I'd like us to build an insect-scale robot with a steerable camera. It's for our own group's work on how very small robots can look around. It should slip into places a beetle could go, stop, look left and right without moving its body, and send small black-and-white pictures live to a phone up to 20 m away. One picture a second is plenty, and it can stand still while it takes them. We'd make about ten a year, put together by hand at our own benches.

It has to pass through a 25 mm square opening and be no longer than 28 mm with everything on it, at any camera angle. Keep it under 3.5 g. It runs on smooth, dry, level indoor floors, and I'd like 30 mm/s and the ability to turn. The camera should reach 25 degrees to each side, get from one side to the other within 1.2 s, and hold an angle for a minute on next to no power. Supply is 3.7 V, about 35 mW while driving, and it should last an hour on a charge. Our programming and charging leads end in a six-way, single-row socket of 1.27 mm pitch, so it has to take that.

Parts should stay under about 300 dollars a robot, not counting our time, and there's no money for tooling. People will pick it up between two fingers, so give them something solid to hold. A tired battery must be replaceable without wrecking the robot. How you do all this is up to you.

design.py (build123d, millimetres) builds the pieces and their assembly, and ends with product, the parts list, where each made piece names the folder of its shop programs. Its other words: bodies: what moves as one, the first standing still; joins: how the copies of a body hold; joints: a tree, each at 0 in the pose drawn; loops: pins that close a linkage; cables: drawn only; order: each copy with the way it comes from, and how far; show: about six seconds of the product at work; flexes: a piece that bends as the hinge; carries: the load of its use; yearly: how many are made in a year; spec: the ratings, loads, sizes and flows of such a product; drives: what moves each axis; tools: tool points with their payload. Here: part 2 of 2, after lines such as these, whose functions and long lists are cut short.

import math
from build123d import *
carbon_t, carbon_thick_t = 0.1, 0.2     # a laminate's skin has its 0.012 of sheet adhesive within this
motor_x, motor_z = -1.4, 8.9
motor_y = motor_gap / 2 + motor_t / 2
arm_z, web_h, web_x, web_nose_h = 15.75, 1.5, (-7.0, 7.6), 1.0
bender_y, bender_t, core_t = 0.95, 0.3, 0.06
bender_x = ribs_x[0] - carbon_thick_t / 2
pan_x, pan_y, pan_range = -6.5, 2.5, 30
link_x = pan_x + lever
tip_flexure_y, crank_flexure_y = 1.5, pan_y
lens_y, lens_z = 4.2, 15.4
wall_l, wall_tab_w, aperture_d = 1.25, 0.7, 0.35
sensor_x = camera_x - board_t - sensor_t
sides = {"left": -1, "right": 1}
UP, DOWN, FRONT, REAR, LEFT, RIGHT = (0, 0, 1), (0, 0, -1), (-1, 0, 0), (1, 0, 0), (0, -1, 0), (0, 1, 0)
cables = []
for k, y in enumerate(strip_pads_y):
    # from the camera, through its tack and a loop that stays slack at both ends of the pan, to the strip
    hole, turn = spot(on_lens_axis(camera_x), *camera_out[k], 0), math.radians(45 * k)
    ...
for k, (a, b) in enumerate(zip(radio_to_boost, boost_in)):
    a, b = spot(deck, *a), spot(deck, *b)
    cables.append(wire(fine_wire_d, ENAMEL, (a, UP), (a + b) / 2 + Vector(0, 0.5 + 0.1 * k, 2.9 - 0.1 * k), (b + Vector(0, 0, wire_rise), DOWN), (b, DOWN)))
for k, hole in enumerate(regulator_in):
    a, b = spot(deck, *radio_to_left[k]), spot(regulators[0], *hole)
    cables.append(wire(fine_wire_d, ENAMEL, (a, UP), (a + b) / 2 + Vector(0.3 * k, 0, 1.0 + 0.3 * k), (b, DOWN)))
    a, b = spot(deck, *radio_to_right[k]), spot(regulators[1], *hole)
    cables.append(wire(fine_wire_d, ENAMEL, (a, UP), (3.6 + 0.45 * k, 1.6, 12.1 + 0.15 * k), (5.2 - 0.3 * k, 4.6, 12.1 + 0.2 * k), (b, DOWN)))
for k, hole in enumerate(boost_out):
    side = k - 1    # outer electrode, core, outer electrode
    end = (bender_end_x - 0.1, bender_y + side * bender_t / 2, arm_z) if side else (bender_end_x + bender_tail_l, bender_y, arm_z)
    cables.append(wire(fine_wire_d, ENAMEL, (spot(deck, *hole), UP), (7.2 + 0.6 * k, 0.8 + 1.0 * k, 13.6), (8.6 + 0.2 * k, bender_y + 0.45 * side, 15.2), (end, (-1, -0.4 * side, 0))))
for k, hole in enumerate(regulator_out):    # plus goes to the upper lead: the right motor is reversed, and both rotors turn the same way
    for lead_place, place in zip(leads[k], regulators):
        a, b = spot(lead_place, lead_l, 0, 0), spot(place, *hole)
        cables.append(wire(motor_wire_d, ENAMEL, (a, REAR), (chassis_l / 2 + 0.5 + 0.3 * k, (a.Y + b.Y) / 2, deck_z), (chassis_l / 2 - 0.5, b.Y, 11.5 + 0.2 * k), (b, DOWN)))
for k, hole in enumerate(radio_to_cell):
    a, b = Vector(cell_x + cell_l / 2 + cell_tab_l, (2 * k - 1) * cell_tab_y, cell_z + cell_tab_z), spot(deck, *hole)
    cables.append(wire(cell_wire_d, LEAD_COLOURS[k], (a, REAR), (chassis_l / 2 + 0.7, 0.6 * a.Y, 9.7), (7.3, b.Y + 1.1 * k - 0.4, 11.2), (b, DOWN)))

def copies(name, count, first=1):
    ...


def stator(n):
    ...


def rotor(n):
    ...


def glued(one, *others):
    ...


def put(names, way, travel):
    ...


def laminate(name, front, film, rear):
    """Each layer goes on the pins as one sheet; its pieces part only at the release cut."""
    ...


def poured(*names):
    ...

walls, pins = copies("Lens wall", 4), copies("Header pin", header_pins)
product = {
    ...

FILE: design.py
    "joins": [
        *glued("Lower plate-1", *copies("Front leg fillet", 2), "Rear leg fillet-1", *copies("Post fillet", 3), *copies("Cell tape", 2), *copies("Motor base", 2)),
        *[join for n in (1, 2) for join in glued(f"Plate spacer-{n}", "Lower plate-1", "Upper plate-1", f"Motor base-{n}")],
        *glued("Cell-1", *copies("Cell tape", 2)), *glued("Camera board-1", "Camera tack-1"), *glued("Terminal strip-1", "Strip tack-1"),
        *glued("Leg-1", "Front leg fillet-1"), *glued("Leg-2", "Front leg fillet-2"), *glued("Leg-3", "Rear leg fillet-1"),
        *[[post, name, "glue"] for post, name in zip(2 * [*copies("Corner post", 2), "Rear post-1"], copies("Post fillet", 6))],
        *[join for n in (1, 2) for join in glued(f"Motor cover-{n}", f"Motor pad-{n}", f"Motor fillet-{n}")],
        *glued("Upper plate-1", *copies("Motor fillet", 2)),
        *glued("Upper plate-1", *copies("Motor base", 2), *copies("Post fillet", 3, 4), "Rod fillet-5", "Radio board-1", "Boost board-1", *copies("Motor regulator", 2)),
        *[["Radio board-1", name, "solder"] for name in (*pins, "Antenna-1")], ["Boost board-1", "Inductor core-1", "solder"],
        *[["Run shunt-1", name, "press"] for name in pins[-2:]], *glued("Antenna-1", "Antenna bead-1"),
        *glued("Arm film-1", *copies("Arm web", 2)),
        *glued("Arm web-2", *copies("Arm flange", 2), *copies("Root rib", 2), *copies("Nose plate", 2)),
        *glued("Root rib-1", *copies("Root cap", 2), "Bender root-1"), *glued("Root rib-2", *copies("Root cap", 2), "Bender root-1"),
        *glued("Arm flange-1", "Root cap-1"), *glued("Arm flange-2", "Root cap-2"),
        *glued("Front post-1", "Rod fillet-5"), *glued("Front post bead-1", "Front post-1", "Arm web-1"), *glued("Rear post bead-1", "Rear post-1", "Arm web-1"),
        *glued("Strip bead-1", "Arm flange-2", "Terminal strip-1"),
        *glued("Pan film-1", "Nose plate-1", "Output plate-1"), *glued("Link film-1", "Tip plate-1", "Coupler plate-1", "Crank plate-1"),
        *[[*copies(name, 2), "glue"] for name in ("Nose plate", "Output plate", "Coupler plate", "Tip plate")], *glued("Crank plate-1", "Crank back-1"),
        *glued("Bender blade-1", "Tip plate-2"),
        *glued("Lever spacer-1", "Output plate-2", "Crank plate-1"),
        *glued("Camera stiffener-1", "Camera board-1", *copies("Rod fillet", 2)), *glued("Rod fillet-1", "Camera rod-1"), *glued("Rod fillet-2", "Camera rod-2"),
        *glued("Rod fillet-3", "Camera rod-1", "Output plate-1"), *glued("Rod fillet-4", "Camera rod-2", "Output plate-1"),
        ["Camera board-1", "Image sensor-1", "solder"],
        *glued("Image sensor-1", *walls), *glued("Lens seat-1", *walls, "Lens-1"), *glued("Aperture cap-1", *walls),
    ],
    "joints": [
        *[{"name": f"{side} motor", "type": "hinge", "on": "frame", "moves": f"{side} rotor", "at": [motor_x, s * motor_y, motor_z], "axis": RIGHT} for side, s in sides.items()],
        {"name": "pan", "type": "hinge", "on": "frame", "moves": "head", "at": [pan_x, pan_y, arm_z], "axis": UP, "range": [-pan_range, pan_range], "flexes": "Pan film-1"},
        {"name": "crank flexure", "type": "hinge", "on": "head", "moves": "coupler", "at": [link_x, crank_flexure_y, arm_z], "axis": UP, "flexes": "Link film-1"},
        {"name": "tip flexure", "type": "hinge", "on": "coupler", "moves": "bender", "at": [link_x, tip_flexure_y, arm_z], "axis": UP, "flexes": "Link film-1"},
    ],
    "loops": [{"between": ["frame", "bender"], "at": [bender_x, bender_y, arm_z], "axis": UP}],     # no pin: the bender bends all along from its glued root
    "drives": [
        # rated and top speed at the regulator's highest setting, 0.68 V; the peak is its 2.5 V starting kick, which dies away in 10 ms
        *[{"joint": f"{side} motor", "by": [f"Motor base-{n}", f"Rotor board-{n}"], "rated": 2e-5, "peak": 7e-5, "speed": 10800} for n, side in enumerate(sides, 1)],
        # the bender on its lever, less the frame's give: at the end of the range, where films and wires take 5e-6, and in the middle
        {"joint": "pan", "by": ["Bender root-1", "Bender blade-1"], "rated": 6.5e-6, "peak": 2.5e-5, "speed": 60},
    ],
    "tools": [{"on": "Aperture cap-1", "at": [sensor_x - wall_l - carbon_t, lens_y, lens_z], "payload_kg": 2e-5}],
    "carries": [{"on": ["Upper plate-1"], "newtons": 0.03}],
    # Rails: the cell, 3.7 V, passes its protector on the radio board and feeds
    #   the 2.8 V regulator, 3.5 mA for the link and 6 mA with pictures: radio, accelerometer and camera (eight wires by the terminal strip: supply, I2C, pixel clock, data, line, frame);
    #   each motor regulator (four wires: supply, enable, pulsed setting), 3 mA, and 60 mA at the kick; the two start 50 ms apart. Two leads give its motor 0.33 to 0.68 V:
    #     0.6 V and 15 mA to drive (about 1600 rpm), and the same on one motor to turn;
    #   the boost board (six wires: supply, sense, up, down, pump), 12 mA at most, under 1 mA over a move. The controller pumps until the sense wire shows the angle's voltage,
    #     220 V for 30 degrees and never over 240; three wires go to the bender. The head has no damper, so pump and drain go in single pulses,
    #     paced to 440 V a second, which is the pan's 60 degrees a second.
    # Header, from the front: 5 V for the 10 mA charger, ground, SWDIO, SWDCLK, key, run. The shunt on the two rear pins switches the 2.8 V rail on.
    # Pulled off, it stops the robot: the rail and the drives' enables fall. No pin carries the bare cell, so a misplaced shunt or a reversed plug does no harm.
    "cables": cables,
    "order": [
        {"put": ["Lower plate-1"]},
        put(copies("Plate spacer", 2), UP, 5),
        put(copies("Cell tape", 2), UP, 5),
        put("Cell-1", UP, 6),       # with its leads on. To change it, unsolder them on the radio board, draw out the strips, and slide it out at the front
        {"group": "left drive", "steps": [{"put": stator(1) + rotor(1)}, put("Motor pad-1", LEFT, 3)]},
        put("@left drive", UP, 12),
        {"group": "right drive", "steps": [{"put": stator(2) + rotor(2)}, put("Motor pad-2", RIGHT, 3)]},
        put("@right drive", UP, 12),
        {"group": "deck", "steps": [        # on the bench: the boards are wired through the plate's windows, and the 240 V joints varnished
            {"put": ["Upper plate-1"]}, put("Front post-1", UP, 3), poured("Rod fillet-5"),     # down to the bench, against a square
            {"group": "radio", "steps": [{"put": ["Radio board-1"]}, put(["Header body-1", *pins], UP, 6), put("Antenna-1", UP, 6), poured("Antenna bead-1")]},
            put("@radio", UP, 12),
            {"group": "boost", "steps": [{"put": ["Boost board-1"]}, put(["Inductor core-1", "Inductor winding-1"], UP, 4)]},
            put("@boost", UP, 12),
            put(copies("Motor regulator", 2), UP, 8)]},
        put("@deck", UP, 8),        # down on the spacers' shoulders
        put([*copies("Corner post", 2), "Rear post-1"], UP, 12),    # through both plates, to a block under the lower one
        poured(*copies("Post fillet", 6), *copies("Motor fillet", 2)),
        put(copies("Leg", 3), DOWN, 8),     # up to their collars, with the chassis held on its back by the motors
        poured(*copies("Front leg fillet", 2), "Rear leg fillet-1"),    # against the motors' bases, and over the rear post's end
        {"group": "arm", "steps": [
            {"put": ["Arm web-1"]}, put("Arm film-1", RIGHT, 2), put("Arm web-2", RIGHT, 2),
            put("Arm flange-1", DOWN, 2), put("Arm flange-2", UP, 2), put(copies("Root rib", 2), RIGHT, 3), put("Root cap-1", DOWN, 2), put("Root cap-2", UP, 2),
            {"group": "hinge", "steps": [       # the camera rods are the dowels that line up the two laminates
                laminate("link", ["Tip plate-1", "Coupler plate-1", "Crank plate-1"], "Link film-1", ["Tip plate-2", "Coupler plate-2", "Crank back-1"]),
                {"put": ["@link"]}, put(copies("Camera rod", 2), FRONT, 2), put("Lever spacer-1", FRONT, 6),
                laminate("pivot", ["Nose plate-1", "Output plate-1"], "Pan film-1", ["Nose plate-2", "Output plate-2"]),
                put("@pivot", FRONT, 6), poured(*copies("Rod fillet", 2, 3))]},
            put("@hinge", RIGHT, 5),
            put(["Bender root-1", "Bender blade-1"], REAR, 15),
            {"group": "camera", "steps": [
                {"put": ["Camera board-1"]}, put("Image sensor-1", FRONT, 2), put("Camera stiffener-1", REAR, 2),
                {"group": "lens holder", "steps": [{"put": ["Lens seat-1"]}, put("Lens-1", FRONT, 2), *[put(name, way, 2) for name, way in zip(walls, (UP, RIGHT, DOWN, LEFT))],
                                                   put("Aperture cap-1", FRONT, 2)]},
                put("@lens holder", FRONT, 3)]},        # slid over the running sensor until the image is sharp, then glued
            put("@camera", FRONT, 4), poured(*copies("Rod fillet", 2))]},
        put("@arm", UP, 8),         # by its four eyes down the two posts, on to a gauge block at each end until the beads have cured
        poured("Front post bead-1", "Rear post bead-1", "Strip bead-1"),
        put("Terminal strip-1", UP, 4),
        poured("Camera tack-1", "Strip tack-1"),
        put("Run shunt-1", UP, 5),
    ],
    "show": [
        {"move": {"left motor": 1440, "right motor": 1440}, "seconds": 1.2, "steady": True},
        {"move": {"pan": pan_range}, "seconds": 1}, {"move": {"pan": -pan_range}, "seconds": 1.8}, {"move": {"pan": 0}, "seconds": 1},
        {"move": {"left motor": 2880}, "seconds": 1, "steady": True},
    ],
    "spec": {"grams": 2.9, "volts": 3.7, "watts": 0.035, "run_hours": 1},      # both motors 6 mA and the link 3.5, from 11.7 mAh; it halts to take pictures, at 6.5 mA
}
